Subject: Screw feeder for our housing line

Our assemblers fit M3 x 10 pan head screws (ISO 7045, head 5.6 mm across and 2.4 mm high) into small housings. They pick each one up by hand, and drop many. We need an automatic screw feeder with its own hand-held electric driver: loose screws are poured in, and each arrives at the driver's bit by itself. We expect to take 400 machines a year.

A station uses about 500 screws an hour, in bursts of up to 30 a minute. One fill should last that hour. Tightening torque must be adjustable up to 1.0 N m. The driver has to work anywhere up to 500 mm in front of the feeder and weigh no more than 1.0 kg in the hand, not counting what trails from it.

The feeder stands on a bench among other equipment. It may take 450 x 250 mm, not counting the driver and loose hoses, and it has to be filled in place under a shelf 500 mm above the bench. One person must be able to carry it, so 15 kg at most. The room is dry and heated.

Each bench has 230 V on an IEC 60320 C13 lead, and air at 0.6 MPa in 8 mm tube. Many stations share one circuit, so a machine may draw no more than 110 W while it runs.

Operators reach in to refill without thinking. Nothing driven may turn within reach of the filling opening while it is open. A jam should clear itself or call the operator.

The machine will be built by a sheet-metal and machining shop. It has no moulds or press tools and won't make any for this, and one fitter does the assembly at a bench.

## Design

**Where the stock sits**

Thirty screws a minute leaves 2 s for each. An M3 x 10 at 0.5 mm pitch needs 20 turns, which at 1,000 rpm takes 1.2 s. Everything else must fit into 0.8 s.

The first question is where the screws wait. A magazine on the driver needs no hose, but 500 screws at about 0.8 g are 0.4 kg. Driver, bit and nose come to about 0.8 kg, so the magazine breaks the 1.0 kg limit. The stock therefore stays on the bench and air sends single screws through a hose. A screw is 12.4 mm long overall and the hose bore is 6.5 mm, so it can't turn over on the way.

**Getting them head up**

A vibratory bowl could sort the screws, but its spiral track is welded and tuned by hand, which is outside this shop's trade. I choose a turning drum with a slotted rail through it. Eight vanes lift screws and drop them between two flared guides. Those whose shanks find the slot hang by their heads.

The drum is 130 mm outside and 38 mm long. The vane tips clear the guide lips by about 13 mm, more than a screw's length, so a screw can't bridge the gap. A 20-tooth pinion drives a 140-tooth ring, so an 80 rpm motor gives 11.4 rpm. That is 91 vane passes a minute, and one screw caught in three passes is enough. The motor's 0.15 N m becomes 1.05 N m at the drum. Lifting 0.3 kg of screws at 60 mm takes 0.3 x 9.81 x 0.06 = 0.18 N m.

The drum runs on two acetal rollers, and two more stand 0.3 mm clear above and stop it lifting. A central shaft would cross the space that the rail needs.

The hopper's gate ends at 172 mm above the bench, 11 mm below the rail's underside, so stock can't bury the rail.

The rail is two hardened 3 mm plates with a 3 mm bar and a 0.3 mm shim between them. That sets a 3.3 mm slot without machining one, and leaves 1.15 mm of head bearing on each side. The slot is 11.5 mm deep for a 10 mm shank. A bought vibrator on slanted leaf springs moves the rail. A sloping rail fed by gravity would need no drive, but it would lose height between the drum and the outlet.

Screws lying across the heads have to go. A nylon brush rocks through 41 degrees (9 mm crank, 26 mm lever) at 1.3 Hz, 0.2 mm above the heads. Two screws set its height. What it sweeps off falls into a tray that slopes back to the drum at 23 degrees.

**One screw, and no air back up the rail**

A plain gate at the rail's end would release single screws, but the blast would then blow back along the rail. Instead a slider takes one head in its pocket and carries it 15 mm sideways to the outlet. A 10 mm cylinder drives it: 78.5 mm² x 0.6 MPa = 47 N. A brass shutter follows the shank and closes the groove with 0.1 mm clearance a side, so the hose is the easy way out.

The separator stands on its own bar, because the rail shakes. The gap between them is 0.4 mm, and 0.25 mm at the end of a 0.15 mm swing. Slots and large holes let the fitter set gap, line and height. The slider and its pick-up block are hardened tool steel. The block can be changed when it wears.

**The end in the hand**

The screw enters the nose from the side, so the bit must first get out of its way. A sprung nose pushed back by the operator would be lighter, but it asks for that push 500 times an hour. I use a two-stage cylinder beside the driver. With the nose fully out, the bit's point is 9.5 mm above the top of the screw passage. The first 20 mm of return stops the point about 2 mm above the head. The second stage starts with the driver's run signal, so the bit is already turning when it pushes the screw through.

Two hardened jaws form the funnel. Each has a 90 degree V, so the head bears on flanks and not on the edges of the split. The screw's point shows about 5 mm below the jaws, so the operator can see it enter the hole. I want about 10 N from each jaw spring when shut. I estimate 15 to 20 N to push a head through. The cylinder returns with 58.9 mm² x 0.6 MPa = 35 N.

The driver is bought: 24 V, 1,000 rpm, with a clutch up to 1.2 N m. Between jobs it stands on its bit and leans in a 7 mm notch in the front panel.

**Plates, sheet and hardened edges**

At 400 a year without moulds, the laser and press brake make the case, tray and hopper. Three 8 mm aluminium bulkheads carry the drum, the brush and their motors. They are laser-cut, then milled on the foot so that they stand square. Two are dowelled to the base, because the brush shaft runs between them. The gear ring is turned and hobbed acetal on a brass pinion and runs dry, since grease would end up on the screws. The rail plates, pick-up block and jaws, which rub on screws all day, are hardened, and so is the slider.

**Mains, air and the open lid**

All sockets and hose exits sit on one plate fixed to the rail bulkhead. The rear panel has a window for it, and slides back along the hoses with only its earth leads attached. Mains passes a fused inlet and the rocker switch to an enclosed 24 V, 10.5 A supply. The driver takes up to 7.8 A as its clutch trips, and the controller 1.2 A: 9.0 A together. A gland takes the pull of the feed hose. Three 4 mm tubes run to the nose cylinder in a spiral wrap. Paint can break the earth path through a panel's screws, so each panel and cover of the case has a stud and an earth lead.

The rocker switch cuts the electric drives but leaves the cylinders under air. A hand valve at the left end, in the operator's reach, shuts that air off and vents it. After the regulator only about 90 mm of bent tube is free, too little for the valve. It sits on the regulator's inlet instead, and the regulator is of the kind that lets air flow back.

The lid's switch is in the 24 V line to the drum and brush motors, so opening the lid stops both whatever the controller does. Beside the lid a hand could still reach the brush from above while it rocks. Its bristles are soft, but its back and shaft are not, so a 1.5 mm steel plate on four brackets closes that top, and four screws hold it. On a jam the controller backs the drum off, and at the third try it stops and beeps.

**Building it in the open**

Vibrator, valves, post and rail go on the base first. The rail bulkhead is lowered over them, then tray and drum unit slide along the rail. Hopper, brush and separator follow, and the separator's gap is set with a feeler gauge. Socket plate and controller go on next, and all lines inside but those of the covers and panels are connected in the open. The hopper cover's earth lead is bolted on through the open front, and the top plate is screwed down. The front panel is last, so that the control cover's leads can still be plugged into the controller. Its own earth lead lies in a loop and is bolted on first.

**The brief, line by line**

- Bench space: met. 404 of 450 mm from gauge to right end, 205 of 250 mm from front screw heads to hose gland.
- Filling under the shelf: met. The lid's edge swings up to 413 mm, and the shelf is at 500 mm.
- Mass: 12.7 of 15 kg, an estimate; met if weighing confirms it.
- Driver in the hand: about 0.8 kg, also to be weighed.
- Reach: to be tested. About 1 m of hose and cable lies between the case and the driver's head, and 500 mm in front takes 0.9 m or more, so little slack is left. If it falls short, hose, tubes and cord must be longer.
- Torque: met at the clutch, 1.2 N m for the 1.0 N m asked. The driver's continuous rating is 0.45 N m, exceeded only as a screw seats.
- Power: (2.9 + 1.2) A x 24 V = 98 W, or 109 W at 90 % efficiency. That is on the 110 W limit and must be measured; above it, drum and brush must pause while the driver runs. Missed as the clutch trips: 9.0 A x 24 V / 0.9 = 240 W for a moment. I must ask the buyer whether that peak is allowed; if not, the driver needs a current limit and a capacitor bank, sized from the measured peak.
- Thirty a minute: to be tested, both the drum's catch rate and whether all but the driving fits into 0.8 s. The remedy is a faster drum motor for the first, and for the second a faster driver that draws no more power.
- 500 a fill: loose screws take about 0.35 cm³ each, so 175 cm³. The hopper holds about 160 cm³ level with the lid's sill, so it must be heaped toward the drum. To be tested; if the heap runs out over the sill, the sill must rise by 3 mm and its finger notch be backed by a plate, which holds them all level.
- Reaching in: met. Opening the lid cuts off the drum and brush motors, and the top over the brush is closed.
- Jams: met for the drum only. A screw that sticks near the nose neither clears itself nor calls the operator. A sensor at the jaws must confirm each screw, and without its signal the controller must blow again, then stop and beep. It puts one more lead on the tool, and its place beside the moving jaws is still to be worked out.
- Supplies and trade: met. The C14 inlet and 8 mm air fitting suit the bench, and no piece needs a mould or press tool. The acrylic lid is only bent hot over a plain form. The dry room suits the blackened slider and pick-up block; all other steel made here is stainless, plated or painted.
- One fitter: not shown for 400 a year. A timed first build must give the hours.

Some weak spots remain. The return tray's 23 degrees is barely more than a screw needs to slide, so that is to be tested too; if screws stay lying, it needs a low-friction lining. There is no emergency stop: to shut everything off, the operator must use both the rocker switch and the hand valve. A risk assessment must settle before release whether one is needed; if so, a stop button must cut the drives and open a dump valve. The top plate has no earth stud of its own, so continuity through its bare screws and brackets must be measured, and a stud added if it is poor. The rail's resonance, which I estimate just above 100 Hz, has to be found on the built machine and the drive set below it.

The model that follows has no sensor at the jaws yet, and no current limit or capacitor bank for the driver. I won't release it until the sensor is worked out, the risk assessment is done and the buyer has answered on the peak.

design.py (build123d, millimetres) builds the pieces and their assembly, and ends with product, the parts list, where each made piece names the folder of its shop programs. Its other words: bodies: what moves as one, the first standing still; joins: how the copies of a body hold; joints: a tree, each at 0 in the pose drawn; stops: copies that meet at the end of a range; loops: pins that close a linkage; couples: gears, screws, belts and cables; followers: pushed along until they touch; springs: their two ends; cables: drawn only; order: each copy with the way it comes from, and how far; show: about six seconds of the product at work; bends: pressed aside as the other moves; yearly: how many are made in a year; spec: the ratings, loads, sizes and flows of such a product; turn: leaves its place by turning; drives: what moves each axis; tools: tool points with their payload. Part 1 of 4:

FILE: design.py
"""Bench-top drum feeder that blows M3 x 10 screws to the jaws of a hand-held electric driver."""

from math import acos, atan2, cos, degrees, hypot, pi, radians, sin, sqrt, tan

from build123d import *


# ---------------------------------------------------------------- sizes

# The screw that the machine is tooled for: ISO 7045 M3 x 10
WORK_D, WORK_LENGTH, WORK_HEAD_H = 3, 10, 2.4
PASSAGE = 6.2  # bore that the head travels through

# Metric fasteners
PITCH = {2: 0.4, 2.5: 0.45, 3: 0.5, 4: 0.7, 5: 0.8}
CLEAR = {3: 3.4, 4: 4.5, 5: 5.5}
SUNK_D = {3: 6.72, 4: 8.96}  # ISO 10642 heads
CLOSE_M4 = 4.3  # ISO 273, fine
WASHER = (4.3, 12, 1.6)  # DIN 7349
CLINCH_HOLE = 5.4
DOWEL_D, DOWEL_LENGTH = 4, 12  # ISO 2338

# Case
LENGTH, WIDTH, HEIGHT = 340, 180, 240
FOOT_H, FOOT_TOP_D, FOOT_BOTTOM_D, FOOT_FLOOR = 30, 35, 29, 6.3
SKIN, SEAM, PAINT = 1.5, 0.2, 0.1
BOTTOM, TOP, INNER = FOOT_H, FOOT_H + HEIGHT, WIDTH / 2 - SKIN
CORNER_R, CHAMFER_X, CHAMFER_Z = 75, 62, 58
OPENING = (93.5, 202)
NOTCH, NOTCH_DEPTH = (96, 192), 7
TAB_DEPTH, TAB_END, TAB_INSET, RELIEF = 14, 8, 7, 2
CONTROL_TOP_X, CONTROL_END_Z = (39,), (158,)
HOPPER_TOP_X, HOPPER_END_Z = (217, 257), (120, 173)
BASE_SCREW_X, BASE_SCREW_Z = (11, 255), 41
CONTROL_SCREWS = [(x, TOP - TAB_INSET) for x in CONTROL_TOP_X] + [(TAB_INSET, z) for z in CONTROL_END_Z]
HOPPER_SCREWS = [(x, TOP - TAB_INSET) for x in HOPPER_TOP_X] + [(LENGTH - TAB_INSET, z) for z in HOPPER_END_Z]
BASE_SCREWS = [(x, BASE_SCREW_Z) for x in BASE_SCREW_X]
PANEL_SCREWS = CONTROL_SCREWS + HOPPER_SCREWS + BASE_SCREWS
TRIMMERS, TRIMMER_HOLE = [(216 + 16 * k, 157) for k in range(3)], 5
FEET = [(x, y) for x in (25, 255) for y in (-72, 72)]
BASE_T, BASE_END, BASE_FLANGE = 4, 275, 24
DECK = BOTTOM + BASE_T

# Lid and hinges
LID_T, LID_WIDTH, LID_GAP, SILL_Z, FINGER_R = 3, 112, 0.8, 180, 10
HINGE_X, HINGE_Y, HINGE_LENGTH, HINGE_LEAF, HINGE_T, KNUCKLE_D = 233, 32, 30, 12, 1, 4
HINGE_Z, HINGE_HOLE = TOP + KNUCKLE_D / 2, 8
HINGE_SCREW_Y = [side * HINGE_Y + k * HINGE_HOLE for side in (-1, 1) for k in (-1, 1)]
LID_OPEN = 155
LID_HOLE, LID_STRIP = 4, (10, 92, 2)  # the acrylic lies between the leaves and a tapped strip, and touches no screw
LID_SWITCH_AT, LID_SWITCH_PITCH = (-69, TOP - LID_T - 13.3), 9.5  # the shut lid presses it 0.8 past its trip point
LID_SWITCH_SCREWS = [(LID_SWITCH_AT[0] + side * LID_SWITCH_PITCH / 2, LID_SWITCH_AT[1]) for side in (-1, 1)]

# Controls
SWITCH_AT, SWITCH_BODY = (30, 57), (12.7, 19.1)
SWITCH_CUT = [size + 2 * PAINT + 0.1 for size in SWITCH_BODY]
BUTTON_AT, PANEL_THREAD = (30, 12), 16
KEYPAD_AT, KEYPAD_SIZE, KEYPAD_T = (28, -46), (38, 50), 0.6
DISPLAY_X, DISPLAY_SIZE, KEY_X, KEY_PITCH = -6.5, (17, 36), 12, 16

# Filter-regulator and air inlet
REGULATOR_AT, REGULATOR_BODY, REGULATOR_SEAT = (-30, -20, 174), (36, 42), 30
REGULATOR_BRACKET_T, REGULATOR_SCREW_Y, REGULATOR_SCREW_DROP = 2, 14, 32
REGULATOR_BRACKET_Z = REGULATOR_AT[2] + REGULATOR_SEAT
REGULATOR_SCREWS = [(REGULATOR_AT[1] + side * REGULATOR_SCREW_Y, REGULATOR_BRACKET_Z - REGULATOR_SCREW_DROP) for side in (-1, 1)]
AIR_INLET_AT, AIR_INLET_THREAD = (-46, 52), 14

# Rear panel, and the socket plate that stays on the machine behind its window
SOCKET_PLATE_X, SOCKET_PLATE_Z, SOCKET_PLATE_T, SOCKET_PLATE_LAP, SOCKET_PLATE_SCREW_Z = (16, 97), (74, 190), 2, 3, (84, 166)
HOSE_EXIT_Z, GLAND_THREAD = 92, 16
UNIONS, UNION_THREAD = [(29, 106 + 20 * k) for k in range(3)], 12
BLOW_AT, BLOW_THREAD, BLOW_PORTS = (34, 175), 10, (-6.5, 6.5)
SOCKET_AT, SOCKET_THREAD = (69, 166), 20
FUSE_AT, FUSE_THREAD = (47, 155), 12
MAINS_AT, MAINS_CUT = (62, 125), (27.2, 31.2)
VENT_AT, VENT_SIZE, VENT_PITCH, VENT_COUNT = (142, 102), (4, 44), (10, 56), (8, 2)
EARTH_AT, PANEL_EARTH_AT, COVER_EARTH_AT, PLATE_EARTH_AT = (79, 58), (32, 234), (78, 234), (76, 96)
FRONT_EARTH_AT, HOPPER_EARTH_AT, SECOND_EARTH_AT = (25, 110), (-50, 125), (50, -70)  # front panel, hopper cover, and the base's stud for both

# Bulkheads
PLATE_T = 8
RAIL_BULKHEAD_X, DRUM_BULKHEAD_X, HOPPER_BULKHEAD_X = 85, 202, 249
BULKHEAD_TOP, BULKHEAD_HALF, BULKHEAD_WAIST, BULKHEAD_SHOULDER = 265, 85, 62, 172
HOPPER_BULKHEAD_HALF, BULKHEAD_SCREW_Y, DOWEL_Y, RAIL_BULKHEAD_HEEL = 78, 45, 55, (80, 58)
HARNESS_AT, HARNESS_HOLE, HARNESS_BORE = (68, 188), 20, 14

# Drum guard: a chute from under the hinges into the hopper
GUARD_T, GUARD_HALF, GUARD_FLANGE, GUARD_LIP, GUARD_SEAT = 1, 58, 52, (9, 29), 250
GUARD_TOP, GUARD_FACE = TOP - SKIN - 0.7, HOPPER_BULKHEAD_X + PLATE_T + GUARD_T
GUARD_SECTION = [(229.5, GUARD_TOP), (GUARD_FACE, GUARD_SEAT + 2), (GUARD_FACE, GUARD_SEAT - 12)]
GUARD_SCREWS = [(side * 40, GUARD_SEAT - 6) for side in (-1, 1)]

# Drum and its drive
DRUM_Z, DRUM_D, DRUM_BORE, DRUM_PLAY = 183, 130, 124, 0.5
DRUM_X = DRUM_BULKHEAD_X + PLATE_T + DRUM_PLAY
DRUM_LENGTH = HOPPER_BULKHEAD_X - DRUM_PLAY - DRUM_X
WINDOW_D, GATE_Z = 90, 172  # the hopper's gate ends below the rail, so that the stock can't bury it
VANES, VANE_T, VANE_DEPTH, VANE_SLANT, VANE_TAB = 8, 1.5, 13, 50, 5  # the tips pass the entry guides by more than a screw's length
RIM_T, RIM_BORE, RIM_PLAY = 1.5, 102, 0.1  # the rims stand above the vanes and below the windows, so that no vane passes a fixed edge
RIM_LUG, RIM_LUG_ANGLES = (6, 2.5), [90 * k + 30 for k in range(4)]
MODULE, RING_TEETH, PINION_TEETH, BACKLASH = 1, 140, 20, 0.1
RING_FROM, RING_HUB, RING_FACE, RING_HUB_D = 10, 10, 10, 136
RING_SCREW_ANGLES = [90 * k - 15 for k in range(4)]
MESH_PLAY, KEEPER_PLAY = 0.3, 0.3  # for the run-out of the drum and the swelling of the ring
PINION_Z = DRUM_Z - MODULE * (RING_TEETH + PINION_TEETH) / 2 - MESH_PLAY
PINION_X, PINION_FACE, PINION_HUB, PINION_HUB_D = DRUM_X + RING_FROM + RING_HUB - 0.5, 11, 7, 15
ROLLER_D, ROLLER_WAIST, ROLLER_PLAY, AXLE_D, SPIGOT_D, SPIGOT_LENGTH = 28, 14, 0.25, 10, 8, 3
SPIGOT_PLAY, SPIGOT_LEAD = 0.08, 0.8
ROLLER_ANGLES = (235, 305, 40, 140)  # two carry the drum, two stand just clear and keep it from lifting
ROLLER_REACH = [(DRUM_D + ROLLER_D) / 2 + KEEPER_PLAY * (a < 180) for a in ROLLER_ANGLES]
ROLLERS = [(r * cos(radians(a)), DRUM_Z + r * sin(radians(a))) for r, a in zip(ROLLER_REACH, ROLLER_ANGLES)]
MOTOR_D, MOTOR_BOSS_D, MOTOR_PCD, MOTOR_SHAFT_D, MOTOR_SHAFT_END, MOTOR_FLAT = 37, 12, 31, 6, 21, 2.5  # 37 mm gear motor
MOTOR_SCREWS = [(MOTOR_PCD / 2 * cos(radians(a)), MOTOR_PCD / 2 * sin(radians(a))) for a in (30, 150, 270)]
MOTOR_RPM, MOTOR_TORQUE = 80, 0.15

# Return tray and loading hopper
TROUGH_T, TROUGH_R, TROUGH_GAP = 1, 2, 0.7
SPOUT_HALF, SPOUT_Z = 14, 134
TRAY_HALF, TRAY_KNEE, TRAY_TOP, TRAY_HIGH = 84, 241, 260, 180
HOPPER_HALF, HOPPER_KNEE, HOPPER_HIGH, HOPPER_END, HOPPER_CLEAR = 70, 200, 176, 336, 4.5
ANGLE_T, ANGLE_H, ANGLE_LEGS, ANGLE_HOLES = 3, 15, (15, 16), (10, 11)
TRAY_ANGLE_Z, HOPPER_ANGLE_Z = (252,), (212, 243)
TOP_PLATE_X, TOP_PLATE_HALF, TOP_PLATE_T, TOP_ANGLE_Y = (OPENING[0] + 0.5, OPENING[1] - 0.5), 86, 1.5, 50  # it drops in between the covers

# Brush
BRUSH_Z, BRUSH_SHAFT_D, BRUSH_SHAFT_X, BRUSH_SHAFT_PLAY = 247, 6, (70, 209.5), 0.08
BRUSH_X, BRUSH_SCREW_X, BRUSH_FLAT = (126, 196), (140, 182), 2.3
BRUSH_BACK_Z, BRUSH_THREAD = (-19, -7.5), 8.5  # its two screws raise or lower it by 2, and nuts lock them
BUSH_D, BUSH_LENGTH, BUSH_FLANGE = 10, 8, (14, 1.5)
CLIP_GROOVE, CLIP_T = 5, 0.7  # DIN 6799
CLIP_X = (RAIL_BULKHEAD_X + PLATE_T + BUSH_FLANGE[1] + 0.2, DRUM_BULKHEAD_X - BUSH_FLANGE[1] - 0.2 - CLIP_T)
TIE_AT, TIE_D = (25, 244), 6
CRANK_R, CRANK_D, ROCKER_R, LINK_LENGTH = 9, 28, 26, 122
CRANK_AT = (-ROCKER_R - CRANK_R, BRUSH_Z - LINK_LENGTH)
LEVER_X, LEVER_T, LINK_T, LINK_W, PIN_D, PIN_SHOULDER = 71, 10, 3, 11, 5, 4
ROCKER_HUB_D, ROCKER_END_D = 16, 11

# Separator
RAIL_TOP = 205
FACE_X, CHANNEL_W, WALL_T, STROKE = 58, 14, 8, 15
SLIDE_X, OUTLET_X = FACE_X - CHANNEL_W / 2, FACE_X - 3
PLATE_TOP = RAIL_TOP - 0.2  # the head steps down from the rail, and the screw goes on hanging by it
BOTTOM_PLATE_T, SLAB_T, SLIDER_H, SLIDER_PLAY = 1, 18, 11, 0.1
BED_Z = PLATE_TOP - BOTTOM_PLATE_T
WALL_H = SLIDER_H + SLIDER_PLAY
MOUNT_Y, PLATE_END, RAIL_NOTCH = (-34, 70), 28, 12
SHANK_SLOT, DROP_D, CHUTE_D, GROOVE = WORK_D + 0.4, PASSAGE + 1, 8, (4, WORK_LENGTH - BOTTOM_PLATE_T + 1)
SLIDER_Y, SLIDER_WINDOW, SLIDER_END = (-14, 24), (10.5, 8), 3
BLOCK_W, BLOCK_DEPTH, HEAD_POCKET, JET_D = 13, 9.5, WORK_HEAD_H + 0.6, 2.5
SHUTTER_NOSE, SHUTTER_PLAY, SHUTTER_FLANGE, SHUTTER_LEAD_IN = 3.3, 0.1, (2, 4.5), 6  # it follows the shank and shuts the groove behind it
COVER_T, COVER_END = 5, 22
COVER_SCREWS = [(side * (CHANNEL_W + WALL_T) / 2, y) for side in (-1, 1) for y in (-28, 16)]
PUSHER_Y, PUSHER_SIZE, PUSHER_PORTS, ROD_D = 30, (24, 40, 15), (5, 35), 4
PUSHER_SCREWS = [(-8.5, 13), (8.5, 27)]
OUTLET_SEAT, OUTLET_COLLAR, OUTLET_SPIGOT, OUTLET_PRESS = (10, 7), (13, 4), (7.5, 12), 0.04
BARBS, BARB_D, BARB_LAND, BARB_GAP = 3, 8.2, 0.3, 1.5
STAND_T, STAND_Y, STAND_TOP, STAND_HOLE_Y = 15, (-32, 18), BED_Z - 1, (-20, 8)
STAND_SHIFT, STAND_LIFT = 1, 0.75  # each way: gap and line to the rail at the foot, height at the mount
STAND_X = SLIDE_X - CHANNEL_W / 2 - WALL_T - STAND_T
COUNTER_Z, COUNTER_SCREW_Y = 153, 7

# Rail and vibrator
RAIL_X, RAIL_T, RAIL_H, RAIL_SLOT = (FACE_X + 0.4, HOPPER_BULKHEAD_X - 1.5), 3, 22, WORK_D + 0.3
RAIL_SIDE = RAIL_SLOT / 2 + RAIL_T
BOLT_Z, POST_BOLT_X, GUIDE_BOLT_X = RAIL_TOP - 16.5, (72, 81), (218, 241)
RAIL_BOLT_X = (106, 160, *GUIDE_BOLT_X)
BOLT_X, HOLD_BOLT_X = POST_BOLT_X + RAIL_BOLT_X, (POST_BOLT_X[0], RAIL_BOLT_X[0])
CARRIER_T, CARRIER_BAR = 3, 10
POST_T, POST_EAR, POST_X, POST_NECK, POST_FOOT, POST_SEAT = 15, 6, (68, 150), (91, 101), 20, 9
POST_Y = -RAIL_SIDE - POST_EAR
SHIM_T = RAIL_SLOT - CARRIER_T
HOLD_T, HOLD_W, HOLD_GAP, HOLD_END, HOLD_LEG = 1, 6, 0.3, 122, 8
GUIDE_T, GUIDE_LENGTH, GUIDE_FLARE = 1, 36, (15, 12.5)
VIBRATOR_X, VIBRATOR_W, VIBRATOR_H, VIBRATOR_SLANT, SHAKE = (64, 164), 40, 65, 15, 0.15
VIBRATOR_TOP, VIBRATOR_GATE, VIBRATOR_SCREW_X = DECK + VIBRATOR_H, VIBRATOR_W / 2 + 4, (84, 144)
CARRIER_SCREWS = [(x, POST_Y + POST_T / 2) for x in (112, 143)]
FORK_SCREW_Y, FORK_SCREW_Z = 9, 221

# Valves, supply and controller
MANIFOLD_AT, MANIFOLD_SIZE, MANIFOLD_INLET, VALVE_PITCH = (32, 51), (40, 58, 20), 13, 11
MANIFOLD_SCREWS = [(-15, -25), (-15, 25)]
VALVE_Y = [MANIFOLD_AT[1] + (k - 1.5) * VALVE_PITCH for k in range(4)]
SUPPLY_AT, SUPPLY_SIZE, SUPPLY_SCREW_Z = (62.5, 39), (86, 43, 130), (32, 109)
BOARD_AT, BOARD_SIZE, BOARD_T, STANDOFF_H = (229.5, 122), (104, 86), 1.6, 8
BOARD_SCREWS = [(x + PLATE_T / 2, z) for x in (DRUM_BULKHEAD_X, HOPPER_BULKHEAD_X) for z in (100, 144)]
BOARD_Y = -BULKHEAD_WAIST - STANDOFF_H
LEFT_PLUGS = {"panel": 30, "button": 16, "rail": 3, "count": -11, "driver": -22.5}  # along the left edge, from the board's middle
LOW_PLUGS = {"valves": -32, "vibrator": -14, "brush": 0, "drum": 14, "power": 34}  # along its lower edge
POWER_PITCH = 3.96  # JST VH

# Hand tool; heights run from the point of the bit
TOOL_X, LEAN = 127.5, 26.5
BIT_D, BIT_LENGTH, CHUCK_Z = 5, 125, 103
NUT_Z, BARREL_D, NECK_D = (108.5, 134.5), 24, 30
SHELL_Z, HEAD_R = (160, 352), 20
SHELL = [(18.5, 160), (18.5, 163), (17.6, 168), (17.8, 200), (18, 232), (18, 268), (19.2, 290), (HEAD_R, 300)]
SHELL_HEAD = [(HEAD_R, 320), (19.2, 329), (16.8, 337), (13.4, 343.5)]
START_LEVER_Z, START_LEVER_W = (246, 312), 17
SHELL_SCREWS, WELL_D = [(-13.5, -9, 277), (-13.5, 9, 277), (-16, 0, 240), (-11, -7.5, 337), (-11, 7.5, 337)], 5  # the floors of their wells
HANGER_Z = 336
CLAMP_T, CLAMP_R, CLAMP_HALF, EAR_END, EAR_HALF, SLIT, PINCH_X = 13, 19.5, 13.5, -28, 6.5, 1.5, -23
CLAMP_Z = SHELL_Z[0] - CLAMP_T
OFFSET, TUBE_D, CAP_GAP, CAP_END, CAP_SCREW_Y, CAP_SEAT = 27, 13, 0.5, 12.5, 9.5, 3.2
CYLINDER_Z, CYLINDER_CAPS, CYLINDER_PORTS, CAP_FLAT = 76, ((83, 96), (175, 192.5), (241, 251)), (91.5, 179.5, 246), 7.5
NOSE_ROD_D, NOSE_TRAVEL, FIRST_STAGE = 5, (-6, 39), 20
LINK_Z, LINK_X, LINK_HALF, LINK_STEP, LINK_THICK, LINK_THIN = 51.5, (-10, 41), 8.5, 17, 13, 8
NOSE_NECK_D, NECK_FLAT, NECK_SCREW_X, SHOULDER_D = 11, 4.6, 2, 12.6
BIT_BORE, GUIDE_D, GUIDE_DEPTH = 5.4, 7, 8
NOSE_Z, NOSE_HALF, CORE_HALF, BOSS_HALF, WING = (23, 46), 7, 4.6, 6.5, (12.5, 32, 42)
INLET_Z, INLET_ANGLE, INLET_SEAT, INLET_D, INLET_LENGTH, BOSS_FRONT = 22.5, 25, (17, 23), 8, 35, 7
PIVOT, PIVOT_D, PIVOT_LENGTH, PIVOT_SEAT = (9.4, 34), 2.5, 10, (4.7, 1.2)
JAW_TIP, JAW_TAIL, JAW_T, JAW_OUT, JAW_TIP_W, TAIL_IN = 9.5, 47.5, 8, 13.5, 4, 9.6
THROAT_D, THROAT_TOP, FUNNEL_ANGLE, VEE_R = 3.2, 12.5, 30, 1.5  # a 90 degree V, so that the head bears on flanks and not on the split's edges
JAW_MOUTH, INLET_MOUTH = (7.4, 2), 6.8  # wider than the bores before them, so that the tip meets no edge
JAW_SPRING_Z, JAW_SPRING_D, JAW_SPRING_WIRE, SPRING_POCKET, JAW_POCKET = 43.5, 4.5, 0.7, (4.8, 1), 1.8
ROD_SPRING_D, ROD_SPRING_WIRE, LOCK_NUT_H = 7, 0.5, 6.2
JAW_OPEN = degrees(atan2((BIT_D - THROAT_D) / sqrt(2) + 0.03, PIVOT[1] - THROAT_TOP))  # the bit holds the jaws apart
TOOL_Y = -WIDTH / 2 - ((TOP - NOTCH_DEPTH - 0.2) * sin(radians(LEAN)) + HEAD_R) / cos(radians(LEAN))  # it leans in the notch
TOOL = Pos(TOOL_X, TOOL_Y, 0.2) * Rot(-LEAN, 0, 0)
INLET = Pos(0, 0, INLET_Z) * Rot(INLET_ANGLE, 0, 0)

# ---------------------------------------------------------------- common features

STANDING = (Align.CENTER, Align.CENTER, Align.MIN)
PX, NX, PY, NY, PZ, NZ = (1, 0, 0), (-1, 0, 0), (0, 1, 0), (0, -1, 0), (0, 0, 1), (0, 0, -1)


def at(point, way):
    """A place whose z axis points that way."""
    return Location(Plane(point, z_dir=way))


def lengthwise(x, y=0, z=0):
    """A place whose z axis runs along the case, with its x axis to the rear."""
    return Location(Plane((x, y, z), x_dir=PY, z_dir=PX))


def block(x, y, z, mode=Mode.ADD):
    """A box between two values on each axis."""
    with Locations((min(x), min(y), min(z))):
        Box(abs(x[1] - x[0]), abs(y[1] - y[0]), abs(z[1] - z[0]), align=Align.MIN, mode=mode)


def boss(point, way, d, length, mode=Mode.ADD):
    with Locations(at(point, way)):
        Cylinder(d / 2, length, align=STANDING, mode=mode)


def bore(point, way, d, depth):
    boss(point, way, d, depth, Mode.SUBTRACT)


def tapped(point, way, d, depth):
    """A blind thread, drilled three pitches deeper."""
    bore(point, way, d, depth)
    bore(point, way, d - PITCH[d], depth + 3 * PITCH[d])


def countersunk(point, way, d, depth):
    bore(point, way, CLEAR[d], depth)
    with Locations(at(point, way)):
        Cone(SUNK_D[d] / 2, d / 2, (SUNK_D[d] - d) / 2, align=STANDING, mode=Mode.SUBTRACT)


def outline(points, plane=Plane.XY, radius=0):
    """A polygon; a third number at a corner is its own radius."""
    with BuildSketch(plane) as sketch:
        corners = [p[:2] for p in points]
        clockwise = sum(a[0] * b[1] - b[0] * a[1] for a, b in zip(corners, corners[1:] + corners[:1])) < 0
        Polygon(corners[::-1] if clockwise else corners, align=None)
        for x, y, *own in points:
            if r := (own[0] if own else radius):
                fillet(sketch.vertices().sort_by_distance((x, y, 0))[0], r)
    return sketch.sketch


def turned(points, mode=Mode.ADD):
    """Revolves (radius, height) points about z."""
    revolve(outline(points, Plane.XZ), Axis.Z, mode=mode)


def hexagon(across_flats, z0, z1, mode=Mode.ADD):
    with BuildSketch(Plane.XY.offset(z0)) as sketch:
        RegularPolygon(across_flats / 2, 6, major_radius=False)
    extrude(sketch.sketch, z1 - z0, mode=mode)


def rounded(width, height, radius, plane=Plane.XY, centre=(0, 0)):
    with BuildSketch(plane) as sketch:
        with Locations(centre):
            RectangleRounded(width, height, radius)
    return sketch.sketch


def bent(points, thickness, radii, plane):
    """The section of bent sheet: its outer face runs through points, and the bends have these inside radii."""
    way = [(Vector(b) - Vector(a)).normalized() for a, b in zip(points, points[1:])]
    inward = [Vector(0, 0, 1 if way[0].cross(way[1]).Z > 0 else -1).cross(w) for w in way]
    steps = [inward[0], *((a + b) / (1 + a.dot(b)) for a, b in zip(inward, inward[1:])), inward[-1]]
    outer = [(*p, r and r + thickness) for p, r in zip(points, (0, *radii, 0))]
    inner = [(p[0] + s.X * thickness, p[1] + s.Y * thickness, r) for p, s, r in zip(points, steps, (0, *radii, 0))]
    return outline(outer + inner[::-1], plane)


def involute_gear(teeth, plane):
    """A 20 degree spur gear with a tooth on the x axis."""
    pitch_r = MODULE * teeth / 2
    base_r, root_r, tip_r = pitch_r * cos(radians(20)), pitch_r - 1.25 * MODULE, pitch_r + MODULE
    unrolled = lambda r: tan(acos(min(base_r / r, 1))) - acos(min(base_r / r, 1))
    half = lambda r: (pi * MODULE - 2 * BACKLASH) / (4 * pitch_r) + unrolled(pitch_r) - unrolled(r)
    flank = lambda k, side, r: (r * cos(2 * pi * k / teeth + side * half(r)), r * sin(2 * pi * k / teeth + side * half(r)))
    start_r = max(base_r, root_r)
    radii = (start_r, (start_r + tip_r) / 2, tip_r)
    edges = []
    for k in range(teeth):
        edges += [Edge.make_three_point_arc(*(flank(k, side, r) for r in radii)) for side in (-1, 1)]
        edges += [Edge.make_line(flank(k, -1, tip_r), flank(k, 1, tip_r)), Edge.make_line(flank(k, 1, root_r), flank(k + 1, -1, root_r))]
        if start_r > root_r:
            edges += [Edge.make_line(flank(k, side, root_r), flank(k, side, start_r)) for side in (-1, 1)]
    return plane * Face(Wire(edges))


# ---------------------------------------------------------------- case


def side_panel():
    with BuildSketch(Plane.XZ) as sketch:
        add(outline([(0, BOTTOM), (LENGTH - CHAMFER_X, BOTTOM), (LENGTH, BOTTOM + CHAMFER_Z), (LENGTH, TOP, CORNER_R), (NOTCH[1], TOP),
                     (NOTCH[1], TOP - NOTCH_DEPTH), (NOTCH[0], TOP - NOTCH_DEPTH), (NOTCH[0], TOP), (0, TOP, 2 * SKIN)], radius=1.5))
        with Locations(PANEL_SCREWS):
            Circle(CLEAR[4] / 2 + 0.25, mode=Mode.SUBTRACT)
    return sketch.sketch


def make_front_panel():
    with BuildPart() as panel:
        extrude(side_panel(), SKIN, dir=NY)
        for x, z in TRIMMERS:
            bore((x, 0, z), NY, TRIMMER_HOLE, SKIN)
        bore((FRONT_EARTH_AT[0], 0, FRONT_EARTH_AT[1]), NY, 4, SKIN)  # earth stud
    return panel.part


def make_rear_panel():
    (x0, x1), (z0, z1) = SOCKET_PLATE_X, SOCKET_PLATE_Z
    with BuildPart() as panel:
        extrude(side_panel(), SKIN, dir=NY)
        with BuildSketch(Plane.XZ):  # window of the socket plate, earth stud and vents
            with Locations(((x0 + x1) / 2, (z0 + z1) / 2)):
                RectangleRounded(x1 - x0 - 2 * SOCKET_PLATE_LAP, z1 - z0 - 2 * SOCKET_PLATE_LAP, 3)
            with Locations(PANEL_EARTH_AT):
                Circle(2)
            with Locations(VENT_AT), GridLocations(*VENT_PITCH, *VENT_COUNT):
                SlotOverall(VENT_SIZE[1], VENT_SIZE[0], rotation=90)
        extrude(amount=SKIN, mode=Mode.SUBTRACT)
    return panel.part


SOCKET_PLATE_SCREWS = [(RAIL_BULKHEAD_X + PLATE_T / 2, z) for z in SOCKET_PLATE_SCREW_Z]


def make_socket_plate():
    (x0, x1), (z0, z1) = SOCKET_PLATE_X, SOCKET_PLATE_Z
    with BuildPart() as plate:
        with BuildSketch(Plane.XZ):
            add(outline([(x0, z0), (x1, z0), (x1, z1), (x0, z1)], radius=3))
            for places, d in ((UNIONS, UNION_THREAD), ([(OUTLET_X, HOSE_EXIT_Z)], GLAND_THREAD), ([BLOW_AT], BLOW_THREAD), ([SOCKET_AT], SOCKET_THREAD), ([FUSE_AT], FUSE_THREAD)):
                with Locations(places):
                    Circle(d / 2 + 0.15, mode=Mode.SUBTRACT)
            with Locations(SOCKET_PLATE_SCREWS):
                Circle(CLEAR[4] / 2, mode=Mode.SUBTRACT)
            with Locations(PLATE_EARTH_AT):
                Circle(2, mode=Mode.SUBTRACT)
            with Locations(MAINS_AT):
                RectangleRounded(*MAINS_CUT, 0.8, mode=Mode.SUBTRACT)
        extrude(amount=SOCKET_PLATE_T)
    return plate.part


def tabs(corner, along, inward, places):
    """Folds a tab in from both edges of a cover's face, between two reliefs; the side panels screw to it."""
    start, length = places[0] - TAB_END, places[-1] - places[0] + 2 * TAB_END
    for side in (-1, 1):
        plane = Plane(Vector(corner) + Vector(along) * start, x_dir=(0, side, 0), z_dir=Vector(0, side, 0).cross(Vector(inward)))
        root = INNER - 2 * SKIN - 1
        notch = outline([(root, -1), (INNER, -1), (INNER, SKIN + 1), (root, SKIN + 1)], plane)
        extrude(notch.moved(Location(Vector(along) * -RELIEF)), length + 2 * RELIEF, dir=along, mode=Mode.SUBTRACT)
        extrude(bent([(root, 0), (INNER, 0), (INNER, TAB_DEPTH)], SKIN, [SKIN], plane), length, dir=along)


def make_control_cover():
    with BuildPart() as cover:
        extrude(bent([(0, BOTTOM), (0, TOP), (OPENING[0], TOP)], SKIN, [SKIN], Plane.XZ), INNER - SEAM, both=True)
        tabs((0, 0, TOP), PX, NZ, CONTROL_TOP_X)
        tabs((0, 0, 0), PZ, PX, CONTROL_END_Z)
        for x, z in CONTROL_SCREWS:
            bore((x, -INNER, z), PY, CLINCH_HOLE, 2 * INNER)
        with BuildSketch(Plane.XY.offset(TOP)):
            with Locations(SWITCH_AT):
                Rectangle(*SWITCH_CUT)
            with Locations(BUTTON_AT):
                Circle(PANEL_THREAD / 2 + 0.15)
            with Locations((KEYPAD_AT[0] + DISPLAY_X, KEYPAD_AT[1])):
                RectangleRounded(DISPLAY_SIZE[0] + 2, DISPLAY_SIZE[1] + 2, 1)
        extrude(amount=-SKIN, mode=Mode.SUBTRACT)
        for y, z in REGULATOR_SCREWS:
            bore((0, y, z), PX, CLINCH_HOLE, SKIN)
        bore((0, *AIR_INLET_AT), PX, AIR_INLET_THREAD + 0.3, SKIN)
        bore((0, *COVER_EARTH_AT), PX, 4, SKIN)  # earth stud
    return cover.part


def make_hopper_cover():
    with BuildPart() as cover:
        section = [(OPENING[1], TOP), (LENGTH, TOP), (LENGTH, BOTTOM + CHAMFER_Z), (LENGTH - CHAMFER_X, BOTTOM)]
        extrude(bent(section, SKIN, [CORNER_R - SKIN, SKIN], Plane.XZ), INNER - SEAM, both=True)
        tabs((0, 0, TOP), PX, NZ, (HOPPER_TOP_X[0] - 1, HOPPER_TOP_X[1] - 2.5))
        tabs((LENGTH, 0, 0), PZ, NX, HOPPER_END_Z)
        for x, z in HOPPER_SCREWS:
            bore((x, -INNER, z), PY, CLINCH_HOLE, 2 * INNER)
        half = LID_WIDTH / 2 + LID_GAP
        block((HINGE_X - LID_GAP, LENGTH + 1), (-half, half), (SILL_Z, TOP + 1), Mode.SUBTRACT)
        bore((LENGTH, 0, SILL_Z), NX, 2 * FINGER_R, SKIN)  # finger notch
        bore((LENGTH, *HOPPER_EARTH_AT), NX, 4, SKIN)  # earth stud
        for y in HINGE_SCREW_Y:
            bore((HINGE_X - HINGE_HOLE, y, TOP), NZ, CLEAR[3], SKIN)
    return cover.part


def make_lid():
    with BuildPart() as lid:
        extrude(bent([(HINGE_X + LID_GAP, TOP), (LENGTH, TOP), (LENGTH, SILL_Z)], LID_T, [CORNER_R - LID_T], Plane.XZ), LID_WIDTH / 2, both=True)
        for y in HINGE_SCREW_Y:
            bore((HINGE_X + HINGE_HOLE, y, TOP), NZ, LID_HOLE, LID_T)
    return lid.part


def make_lid_strip():
    with BuildPart() as strip:
        extrude(rounded(*LID_STRIP[:2], 2), LID_STRIP[2])
        for y in HINGE_SCREW_Y:
            bore((0, y, 0), PZ, 3, LID_STRIP[2])
    return strip.part


BULKHEAD_FEET = [(x + PLATE_T / 2, side * BULKHEAD_SCREW_Y) for x in (RAIL_BULKHEAD_X, DRUM_BULKHEAD_X, HOPPER_BULKHEAD_X) for side in (-1, 1)]
VIBRATOR_FEET = [(x, 0) for x in VIBRATOR_SCREW_X]
STAND_FEET = [(STAND_X + STAND_T / 2, y) for y in STAND_HOLE_Y]
DOWELS = [(x + PLATE_T / 2, side * DOWEL_Y) for x in (RAIL_BULKHEAD_X, DRUM_BULKHEAD_X) for side in (-1, 1)]
MANIFOLD_FEET = [(MANIFOLD_AT[0] + x, MANIFOLD_AT[1] + y) for x, y in MANIFOLD_SCREWS]


def make_base():
    with BuildPart() as base:
        section = [(-INNER, BOTTOM + BASE_FLANGE), (-INNER, BOTTOM), (INNER, BOTTOM), (INNER, BOTTOM + BASE_FLANGE)]
        extrude(bent(section, BASE_T, [BASE_T, BASE_T], Plane.YZ.offset(SKIN + SEAM)), BASE_END - SKIN - SEAM, dir=PX)
        for x, z in BASE_SCREWS:
            bore((x, -INNER, z), PY, 4, 2 * INNER)
        for places, d in ((BULKHEAD_FEET, CLEAR[4] + 0.5), (VIBRATOR_FEET, CLOSE_M4), (STAND_FEET, 4 + 2 * STAND_SHIFT), (DOWELS, DOWEL_D), (FEET + [EARTH_AT, SECOND_EARTH_AT], 4), (MANIFOLD_FEET, 3)):
            for x, y in places:
                bore((x, y, BOTTOM), PZ, d, BASE_T)
    return base.part


def make_regulator_bracket():
    reach, half, t = -REGULATOR_AT[0], 21, REGULATOR_BRACKET_T
    with BuildPart() as bracket:
        extrude(bent([(-reach, t), (0, t), (0, -REGULATOR_SCREW_DROP - 10)], t, [t], Plane.XZ), half, both=True)
        boss((-reach, 0, 0), PZ, 2 * half, t)
        bore((-reach, 0, 0), PZ, 30.5, t)  # for the regulator's M30 x 1.5 panel thread
        for side in (-1, 1):
            bore((0, side * REGULATOR_SCREW_Y, -REGULATOR_SCREW_DROP), NX, CLEAR[4], t)
    return bracket.part


# ---------------------------------------------------------------- bulkheads, tray and hopper


def bulkhead(half, heel=(BULKHEAD_WAIST, BULKHEAD_SHOULDER)):
    """The plate that all three share: narrow below for the harness and the controller, tapped for the base; heel: the corner where its rear edge widens."""
    rise = lambda wide, z: [(wide, z), (half, z + 2 * (half - wide))]
    front = [(-y, z) for y, z in rise(BULKHEAD_WAIST, BULKHEAD_SHOULDER)[::-1]]
    extrude(outline([(-BULKHEAD_WAIST, DECK, 0), (heel[0], DECK, 0), *rise(*heel), (half, BULKHEAD_TOP, 1), (-half, BULKHEAD_TOP, 1), *front], radius=4), PLATE_T)
    for side in (-1, 1):
        tapped((side * BULKHEAD_SCREW_Y, DECK, PLATE_T / 2), PY, 4, 11)


DOWEL_SEAT = (DOWEL_D + 0.05, DOWEL_LENGTH - BASE_T + 2)


def dowel_holes():
    for side in (-1, 1):
        bore((side * DOWEL_Y, DECK, PLATE_T / 2), PY, *DOWEL_SEAT)


def spout(top, radius):
    """The opening from a trough into the drum, up to the height top; all of it lies inside the drum's rim."""
    sill = SPOUT_Z - 0.5
    half = SPOUT_HALF + (WINDOW_D / 2 - SPOUT_HALF) * (top - sill) / (DRUM_Z - sill)
    return outline([(-SPOUT_HALF, sill, 4), (SPOUT_HALF, sill, 4), (half, top), (-half, top)], radius=radius)


def motor_seat(y, z):
    bore((y, z, 0), PZ, MOTOR_BOSS_D + 0.05, PLATE_T)
    for dy, dz in MOTOR_SCREWS:
        countersunk((y + dy, z + dz, 0), PZ, 3, PLATE_T)


def angle_holes(half, heights):
    for side in (-1, 1):
        for z in heights:
            bore((side * (half - ANGLE_HOLES[1]), z, 0), PZ, 3, PLATE_T)


def drum_side(outside):
    """Cable way, axle seats and controller threads of the plates on both sides of the drum; outside: the face away from it."""
    away = PZ if outside else NZ
    extrude(rounded(64, 30, 8, centre=(0, DECK + 27)), PLATE_T, mode=Mode.SUBTRACT)
    for y, z in ROLLERS:
        countersunk((y, z, outside), -Vector(away), 4, PLATE_T)
        bore((y, z, PLATE_T - outside), away, SPIGOT_D, SPIGOT_LENGTH + 0.5)
    for z in sorted({z for _, z in BOARD_SCREWS}):
        tapped((-BULKHEAD_WAIST, z, PLATE_T / 2), PX, 3, 7)


def make_rail_bulkhead():
    with BuildPart() as plate:
        bulkhead(BULKHEAD_HALF, RAIL_BULKHEAD_HEEL)
        gate, slot, arch, ear = VIBRATOR_GATE, RAIL_NOTCH / 2 + 1, VIBRATOR_TOP + 8, BOLT_Z + CARRIER_BAR / 2 + 2
        rear = [(gate, DECK - 1, 0), (gate, arch), (slot, arch), (slot, RAIL_TOP + 6)]
        front = [(-slot, RAIL_TOP + 6), (-slot, ear, 2), (POST_Y - 2, ear, 2), (POST_Y - 2, arch), (-gate, arch), (-gate, DECK - 1, 0)]
        extrude(outline(rear + front, radius=3), PLATE_T, mode=Mode.SUBTRACT)
        motor_seat(*CRANK_AT)
        angle_holes(TRAY_HALF, TRAY_ANGLE_Z)
        angle_holes(TOP_ANGLE_Y + ANGLE_HOLES[1], [BULKHEAD_TOP - ANGLE_HOLES[1]])
        dowel_holes()
        for z in SOCKET_PLATE_SCREW_Z:
            tapped((BULKHEAD_HALF, z, PLATE_T / 2), NX, 4, 9.5)
        bore((0, BRUSH_Z, 0), PZ, BUSH_D, PLATE_T)
        bore((*HARNESS_AT, 0), PZ, HARNESS_HOLE, PLATE_T)
        countersunk((*TIE_AT, 0), PZ, 3, PLATE_T)
        for side in (-1, 1):
            bore((side * FORK_SCREW_Y, FORK_SCREW_Z, 0), PZ, 3, PLATE_T)
        for z in SUPPLY_SCREW_Z:
            bore((SUPPLY_AT[0], SUPPLY_AT[1] + z, 0), PZ, CLEAR[3], PLATE_T)
    return plate.part


def make_drum_bulkhead():
    with BuildPart() as plate:
        bulkhead(BULKHEAD_HALF)
        with BuildSketch():
            with Locations((0, DRUM_Z)):
                Circle(WINDOW_D / 2)
                Rectangle(WINDOW_D, WINDOW_D, align=(Align.CENTER, Align.MAX), mode=Mode.SUBTRACT)
            add(spout(DRUM_Z, 0))
        extrude(amount=PLATE_T, mode=Mode.SUBTRACT)
        drum_side(0)
        dowel_holes()
        angle_holes(TOP_ANGLE_Y + ANGLE_HOLES[1], [BULKHEAD_TOP - ANGLE_HOLES[1]])
        angle_holes(TRAY_HALF, TRAY_ANGLE_Z)
        bore((0, BRUSH_Z, 0), PZ, BUSH_D, PLATE_T)
        countersunk((*TIE_AT, PLATE_T), NZ, 3, PLATE_T)
    return plate.part


def make_hopper_bulkhead():
    with BuildPart() as plate:
        bulkhead(HOPPER_BULKHEAD_HALF)
        extrude(spout(GATE_Z, 4), PLATE_T, mode=Mode.SUBTRACT)
        extrude(rounded(2 * GUARD_HALF + 1, 2 * (TOP - GUARD_SEAT), 1, centre=(0, TOP)), PLATE_T, mode=Mode.SUBTRACT)
        for y, z in GUARD_SCREWS:
            bore((y, z, 0), PZ, 3, PLATE_T)
        drum_side(PLATE_T)
        angle_holes(HOPPER_HALF, HOPPER_ANGLE_Z)
        motor_seat(0, PINION_Z)
        for y, z in LID_SWITCH_SCREWS:
            tapped((y, z, 0), PZ, 2, 5)
    return plate.part


def make_drum_guard():  # keeps fingers and poured screws from the gear ring
    top, knee = (Vector(x, 0, z) for x, z in GUARD_SECTION[:2])
    across = Plane(top, x_dir=PY, z_dir=knee - top)
    floor, height = GUARD_HALF - 2 * GUARD_T, GUARD_TOP - GUARD_SEAT
    with BuildPart() as guard:
        extrude(bent(GUARD_SECTION, GUARD_T, [GUARD_T], Plane.XZ), GUARD_FLANGE, both=True)
        extrude(outline([(-floor, -GUARD_T), (floor, -GUARD_T), (floor, 0), (-floor, 0)], across), GUARD_LIP[1])
        lips = [(-GUARD_HALF, height), (-GUARD_HALF, -GUARD_T), (GUARD_HALF, -GUARD_T), (GUARD_HALF, height)]
        extrude(bent(lips, GUARD_T, [GUARD_T, GUARD_T], across.offset(GUARD_LIP[0])), GUARD_LIP[1] - GUARD_LIP[0], dir=across.z_dir)
        split(bisect_by=Plane.XY.offset(GUARD_TOP), keep=Keep.BOTTOM)
        block((HOPPER_BULKHEAD_X - 5.5, HOPPER_BULKHEAD_X - 0.9), (-GUARD_HALF, -floor), (TOP - 6.8, TOP), Mode.SUBTRACT)  # for the lid switch's lever
        for y, z in GUARD_SCREWS:
            bore((GUARD_FACE, y, z), NX, CLEAR[3], GUARD_T)
    return guard.part


def trough(spout_x, high_x, high_z, half, knee, top):
    """Sheet folded to a floor that falls toward the drum, two sloping wings and two upright walls."""
    apex = SPOUT_Z - SPOUT_HALF * (knee - SPOUT_Z) / (half - SPOUT_HALF)
    with BuildPart() as room:
        extrude(outline([(0, apex), (half, knee), (half, top), (-half, top), (-half, knee)], Plane.YZ.offset(spout_x)), abs(high_x - spout_x), dir=(high_x - spout_x, 0, 0))
        fall = Vector(spout_x - high_x, 0, (high_x - spout_x) ** 2 / (high_z - SPOUT_Z))
        split(bisect_by=Plane((spout_x, 0, SPOUT_Z), z_dir=fall), keep=Keep.TOP)
        fillet([e for e in room.edges() if e.bounding_box().size.X > 1 and e.center().Z < top - 1], TROUGH_R)
    wetted = [f for f in room.faces() if f.bounding_box().size.X > 1 and f.center().Z < top - 1]
    return Solid.thicken(Shell(wetted), TROUGH_T)


TRAY_X = (RAIL_BULKHEAD_X + PLATE_T, DRUM_BULKHEAD_X)
HOPPER_X = HOPPER_BULKHEAD_X + PLATE_T


def make_return_tray():
    with BuildPart() as tray:
        add(trough(TRAY_X[1] - TROUGH_GAP / 2, TRAY_X[0] + TROUGH_GAP, TRAY_HIGH, TRAY_HALF, TRAY_KNEE, TRAY_TOP))
        for x in (TRAY_X[0] + ANGLE_HOLES[0], TRAY_X[1] - ANGLE_HOLES[0]):
            bore((x, -INNER, TRAY_ANGLE_Z[0]), PY, CLEAR[3] + 0.6, 2 * INNER)
    return tray.part


def make_top_plate():  # closes the case over the brush
    (x0, x1), half = TOP_PLATE_X, TOP_PLATE_HALF
    with BuildPart() as plate:
        extrude(rounded(x1 - x0, 2 * half, 2, centre=((x0 + x1) / 2, 0)), TOP_PLATE_T)
        for x in (TRAY_X[0] + ANGLE_HOLES[0], TRAY_X[1] - ANGLE_HOLES[0]):
            for side in (-1, 1):
                bore((x, side * TOP_ANGLE_Y, 0), PZ, CLEAR[3] + 0.6, TOP_PLATE_T)
    return plate.part


def make_hopper():
    with BuildPart() as hopper:
        add(trough(HOPPER_X + TROUGH_GAP / 2, HOPPER_END, HOPPER_HIGH, HOPPER_HALF, HOPPER_KNEE, TOP - HOPPER_CLEAR))
        r, centre = CORNER_R - HOPPER_CLEAR, (LENGTH - CORNER_R, TOP - CORNER_R)
        with BuildSketch(Plane.XZ):  # the walls follow the lid
            with Locations((centre[0], HOPPER_KNEE + 12)):
                Rectangle(CORNER_R, CORNER_R, align=Align.MIN)
            with Locations(centre):
                Circle(r, mode=Mode.SUBTRACT)
        extrude(amount=INNER, both=True, mode=Mode.SUBTRACT)
        for z in HOPPER_ANGLE_Z:
            bore((HOPPER_X + ANGLE_HOLES[0], -INNER, z), PY, CLEAR[3] + 0.6, 2 * INNER)
    return hopper.part


def make_angle_bracket():
    with BuildPart() as angle:
        extrude(bent([(ANGLE_LEGS[0], 0), (0, 0), (0, ANGLE_LEGS[1])], ANGLE_T, [ANGLE_T], Plane.XY), ANGLE_H / 2, both=True)
        bore((ANGLE_HOLES[0], 0, 0), PY, 3, ANGLE_T)
        bore((0, ANGLE_HOLES[1], 0), PX, CLEAR[3], ANGLE_T)
    return angle.part


# ---------------------------------------------------------------- drum


def radial(angle, r, z):
    return Vector(r * cos(radians(angle)), r * sin(radians(angle)), z)


def make_drum_shell():
    with BuildPart() as shell:
        r, b = DRUM_D / 2, DRUM_BORE / 2
        turned([(b, 0), (r - 0.5, 0), (r, 0.5), (r, DRUM_LENGTH - 0.5), (r - 0.5, DRUM_LENGTH), (b, DRUM_LENGTH)])
        for a in RING_SCREW_ANGLES:
            bore(radial(a, b - 1, RING_FROM + RING_HUB / 2), radial(a, 1, 0), 3, r - b + 2)
        with Locations((0, 0, 0), (0, 0, DRUM_LENGTH)), PolarLocations(r, len(RIM_LUG_ANGLES), RIM_LUG_ANGLES[0]):  # notches for the lugs of the rims
            Box(4 * (r - b), RIM_LUG[0] + 2 * RIM_PLAY, 2 * RIM_T, mode=Mode.SUBTRACT)
    return shell.part


RIM_R = DRUM_BORE / 2 - RIM_PLAY


def make_drum_vane():
    with BuildPart() as vane:
        with BuildSketch(), Locations((VANE_DEPTH / 2, 0)):
            Rectangle(VANE_DEPTH, DRUM_LENGTH - 2 * RIM_T)
            Rectangle(VANE_TAB, DRUM_LENGTH - 0.6)  # the tabs end below the rims' faces, and the welds fill the slots
        extrude(amount=VANE_T)
    return vane.part


def make_drum_rim():
    (width, height), tilt = RIM_LUG, 180 - VANE_SLANT
    slot = Vector(RIM_R, 0) + radial(tilt, VANE_DEPTH / 2, 0) + radial(tilt + 90, VANE_T / 2, 0)
    with BuildPart() as rim:
        with BuildSketch():
            Circle(RIM_R)
            with PolarLocations(RIM_R, len(RIM_LUG_ANGLES), RIM_LUG_ANGLES[0]):
                RectangleRounded(2 * height, width, 0.5)
            Circle(RIM_BORE / 2, mode=Mode.SUBTRACT)
            with PolarLocations(0, VANES), Locations(slot):
                Rectangle(VANE_TAB + 2 * RIM_PLAY, VANE_T + 2 * RIM_PLAY, rotation=tilt, mode=Mode.SUBTRACT)
        extrude(amount=RIM_T)
    return rim.part


def make_gear_ring():
    with BuildPart() as ring:
        extrude(involute_gear(RING_TEETH, Plane.XY.offset(RING_HUB)), RING_FACE, dir=PZ)
        Cylinder(RING_HUB_D / 2, RING_HUB, align=STANDING)
        bore((0, 0, 0), PZ, DRUM_D + 0.2, RING_HUB + RING_FACE)
        for a in RING_SCREW_ANGLES:
            bore(radial(a, DRUM_D / 2 - 1, RING_HUB / 2), radial(a, 1, 0), CLEAR[3], 5)
    return ring.part


def make_pinion():
    with BuildPart() as pinion:
        extrude(involute_gear(PINION_TEETH, Plane.XY), PINION_FACE, dir=PZ)
        boss((0, 0, PINION_FACE), PZ, PINION_HUB_D, PINION_HUB)
        bore((0, 0, 0), PZ, MOTOR_SHAFT_D, PINION_FACE + PINION_HUB)
        bore((0, 0, PINION_FACE + PINION_HUB / 2), PX, 3, PINION_HUB_D)
    return pinion.part


ROLLER_LENGTH = DRUM_LENGTH + 2 * (DRUM_PLAY - ROLLER_PLAY)
ROLLER_GROOVE = [DRUM_PLAY - ROLLER_PLAY + RING_FROM + z for z in (-0.1, RING_HUB + RING_FACE + 0.1)]
AXLE_LENGTH = DRUM_LENGTH + 2 * DRUM_PLAY


def make_roller():
    r, w, b = ROLLER_D / 2, ROLLER_WAIST / 2, AXLE_D / 2 + 0.1
    with BuildPart() as roller:
        turned([(b, 0), (r, 0), (r, ROLLER_GROOVE[0]), (w, ROLLER_GROOVE[0]), (w, ROLLER_GROOVE[1]), (r, ROLLER_GROOVE[1]), (r, ROLLER_LENGTH), (b, ROLLER_LENGTH)])
    return roller.part


def make_roller_axle():
    r, s, end = AXLE_D / 2, (SPIGOT_D - SPIGOT_PLAY) / 2, AXLE_LENGTH / 2
    half = [(r, end - 0.3), (r - 0.3, end), (s, end), (s, end + SPIGOT_LENGTH - SPIGOT_LEAD), (s - SPIGOT_LEAD, end + SPIGOT_LENGTH), (0, end + SPIGOT_LENGTH)]
    with BuildPart() as axle:
        turned(half + [(x, -z) for x, z in half[::-1]])
        for side in (-1, 1):
            tapped((0, 0, side * (end + SPIGOT_LENGTH)), (0, 0, -side), 4, 9)
    return axle.part


# ---------------------------------------------------------------- brush

BRUSH_SHAFT_LENGTH = BRUSH_SHAFT_X[1] - BRUSH_SHAFT_X[0]
BRUSH_FLATS = [(x - BRUSH_SHAFT_X[0] - 4, x - BRUSH_SHAFT_X[0] + 4) for x in BRUSH_SCREW_X] + [(-1, LEVER_X + LEVER_T - BRUSH_SHAFT_X[0])]
NUT_FLATS = [(x - BRUSH_SHAFT_X[0] - 7, x - BRUSH_SHAFT_X[0] + 7) for x in BRUSH_SCREW_X]
CLIP_GROOVES = [(x - BRUSH_SHAFT_X[0] - 0.05, x - BRUSH_SHAFT_X[0] + CLIP_T + 0.05) for x in CLIP_X]


def make_brush_shaft():
    r, end = (BRUSH_SHAFT_D - BRUSH_SHAFT_PLAY) / 2, BRUSH_SHAFT_LENGTH
    grooves = [p for a, b in CLIP_GROOVES for p in ((r, a), (CLIP_GROOVE / 2, a), (CLIP_GROOVE / 2, b), (r, b))]
    with BuildPart() as shaft:
        turned([(0, 0), (r - 0.4, 0), (r, 0.4), *grooves, (r, end - 0.4), (r - 0.4, end), (0, end)])
        for span in BRUSH_FLATS:  # seats of the brush screws and the rocker's set screw
            block((-r, r), (BRUSH_FLAT, 2 * r), span, Mode.SUBTRACT)
        for span in NUT_FLATS:  # seats of the lock nuts, with room for a spanner
            block((-r, r), (-BRUSH_FLAT, -2 * r), span, Mode.SUBTRACT)
        for x in BRUSH_SCREW_X:
            bore((0, -r, x - BRUSH_SHAFT_X[0]), PY, 3.2, 2 * r)
    return shaft.part

def make_tie_rod():
    r, end = TIE_D / 2, TRAY_X[1] - TRAY_X[0]
    with BuildPart() as rod:
        turned([(0, 0), (r - 0.3, 0), (r, 0.3), (r, end - 0.3), (r - 0.3, end), (0, end)])
        tapped((0, 0, 0), PZ, 3, 9)
        tapped((0, 0, end), NZ, 3, 9)
    return rod.part


def make_crank():
    r = CRANK_D / 2
    with BuildPart() as crank:
        turned([(0, 0), (r - 0.5, 0), (r, 0.5), (r, LEVER_T - 0.5), (r - 0.5, LEVER_T), (0, LEVER_T)])
        bore((0, 0, 0), PZ, MOTOR_SHAFT_D, LEVER_T)
        bore((CRANK_R, 0, 0), PZ, 4, LEVER_T)
        bore((0, 0, LEVER_T / 2), NX, 4, r)
    return crank.part


def make_rocker():
    with BuildPart() as rocker:
        with BuildSketch():
            add(outline([(ROCKER_HUB_D / 2, -ROCKER_HUB_D / 2, 3), (ROCKER_HUB_D / 2, ROCKER_HUB_D / 2, 3), (-ROCKER_HUB_D / 2, ROCKER_HUB_D / 2, 8),
                         (-ROCKER_R - ROCKER_END_D / 2, ROCKER_END_D / 2 - 0.5, 4), (-ROCKER_R - ROCKER_END_D / 2, 0.5 - ROCKER_END_D / 2, 4), (-ROCKER_HUB_D / 2, -ROCKER_HUB_D / 2, 8)]))
        extrude(amount=LEVER_T)
        bore((0, 0, 0), PZ, BRUSH_SHAFT_D, LEVER_T)
        bore((-ROCKER_R, 0, 0), PZ, 4, LEVER_T)
        bore((0, 0, LEVER_T / 2), PY, 4, ROCKER_HUB_D)
    return rocker.part


def make_brush_link():
    with BuildPart() as link:
        with BuildSketch():
            SlotCenterToCenter(LINK_LENGTH, LINK_W, rotation=90)
            with GridLocations(0, LINK_LENGTH, 1, 2):
                Circle(PIN_D / 2, mode=Mode.SUBTRACT)
        extrude(amount=LINK_T)
    return link.part


# ---------------------------------------------------------------- rail


def bolt_holes(places, y, depth, d=CLEAR[3]):
    for x in places:
        bore((x, y, BOLT_Z), PY, d, depth)


def make_rail_plate():
    with BuildPart() as plate:
        low = RAIL_TOP - RAIL_H
        extrude(outline([(RAIL_X[0], low), (RAIL_X[1], low), (RAIL_X[1], RAIL_TOP, 0), (RAIL_X[0], RAIL_TOP, 0)], Plane.XZ, 1), RAIL_T, dir=PY)
        bolt_holes(BOLT_X, 0, RAIL_T)
    return plate.part


def rail_bar():
    return rounded(RAIL_X[1] - RAIL_X[0] - 1, CARRIER_BAR, 1, Plane.XZ, (sum(RAIL_X) / 2, BOLT_Z))


def make_gap_shim():
    with BuildPart() as shim:
        extrude(rail_bar(), SHIM_T, dir=PY)
        bolt_holes(BOLT_X, 0, SHIM_T)
    return shim.part


def make_rail_carrier():
    with BuildPart() as carrier:
        extrude(rail_bar(), CARRIER_T, dir=PY)
        bolt_holes(BOLT_X, 0, CARRIER_T)
    return carrier.part


POST_LEDGE, POST_TOP, POST_STEP = RAIL_TOP - RAIL_H, BOLT_Z + CARRIER_BAR / 2, VIBRATOR_TOP + POST_FOOT


def make_rail_post():
    side = [(POST_X[0], VIBRATOR_TOP), (POST_X[1], VIBRATOR_TOP), (POST_X[1], POST_STEP), (POST_NECK[1], POST_STEP, 7), (POST_NECK[0], POST_LEDGE - 10, 20), (POST_NECK[0], POST_TOP), (POST_X[0], POST_TOP)]
    with BuildPart() as post:
        extrude(outline(side, Plane.XZ.offset(-POST_Y)), POST_T, dir=PY)
        block(POST_X, (-RAIL_SIDE, POST_Y + POST_T), (POST_LEDGE, POST_TOP), Mode.SUBTRACT)  # the rail stands on the ledge, against the ear
        bolt_holes(POST_BOLT_X, POST_Y, POST_EAR, 3)
        for x, y in CARRIER_SCREWS:
            bore((x, y, VIBRATOR_TOP), PZ, CLOSE_M4, POST_FOOT)
            bore((x, y, VIBRATOR_TOP + POST_SEAT), PZ, 8, POST_FOOT)
    return post.part


def make_hold_down():
    under = RAIL_TOP + WORK_HEAD_H + HOLD_GAP
    with BuildPart() as strip:
        extrude(bent([(RAIL_X[0], under), (HOLD_END - 7, under), (HOLD_END, under + 2.5)], HOLD_T, [2 * HOLD_T], Plane.XZ), HOLD_W / 2, both=True)
        for x in HOLD_BOLT_X:  # two legs, slotted to set the gap over the heads
            leg = [(HOLD_W / 2, under + HOLD_T), (RAIL_SIDE + HOLD_T, under + HOLD_T), (RAIL_SIDE + HOLD_T, BOLT_Z - 5)]
            extrude(bent(leg, HOLD_T, [HOLD_T], Plane.YZ.offset(x)), HOLD_LEG / 2, both=True)
            with BuildSketch(Plane.XZ.offset(-RAIL_SIDE)):
                with Locations((x, BOLT_Z)):
                    SlotCenterToCenter(1.5, CLEAR[3], rotation=90)
            extrude(amount=-HOLD_T, mode=Mode.SUBTRACT)
    return strip.part


def make_entry_guide():
    with BuildPart() as guide:
        section = [(0, BOLT_Z - 5), (0, RAIL_TOP), (GUIDE_FLARE[0], RAIL_TOP + GUIDE_FLARE[1])]
        extrude(bent(section, GUIDE_T, [GUIDE_T], Plane.YZ), GUIDE_LENGTH / 2, both=True)
        bolt_holes([x - sum(GUIDE_BOLT_X) / 2 for x in GUIDE_BOLT_X], 0, GUIDE_T)
    return guide.part


# ---------------------------------------------------------------- separator

DROP = (OUTLET_X - SLIDE_X, -STROKE)
MOUNT_HALF = CHANNEL_W / 2 + WALL_T
SLIDER_HALF = CHANNEL_W / 2 - SLIDER_PLAY / 2
PUSHER_AXIS_Z = BED_Z + PUSHER_SIZE[2] / 2
NOTCH_X, WINDOW_Y = CHANNEL_W / 2 - 2, SLIDER_Y[1] - SLIDER_END - SLIDER_WINDOW[1] / 2
SHUTTER_END = SLIDER_Y[1] + SHUTTER_FLANGE[0]
GROOVE_END = SHUTTER_END + SHUTTER_LEAD_IN + 0.5
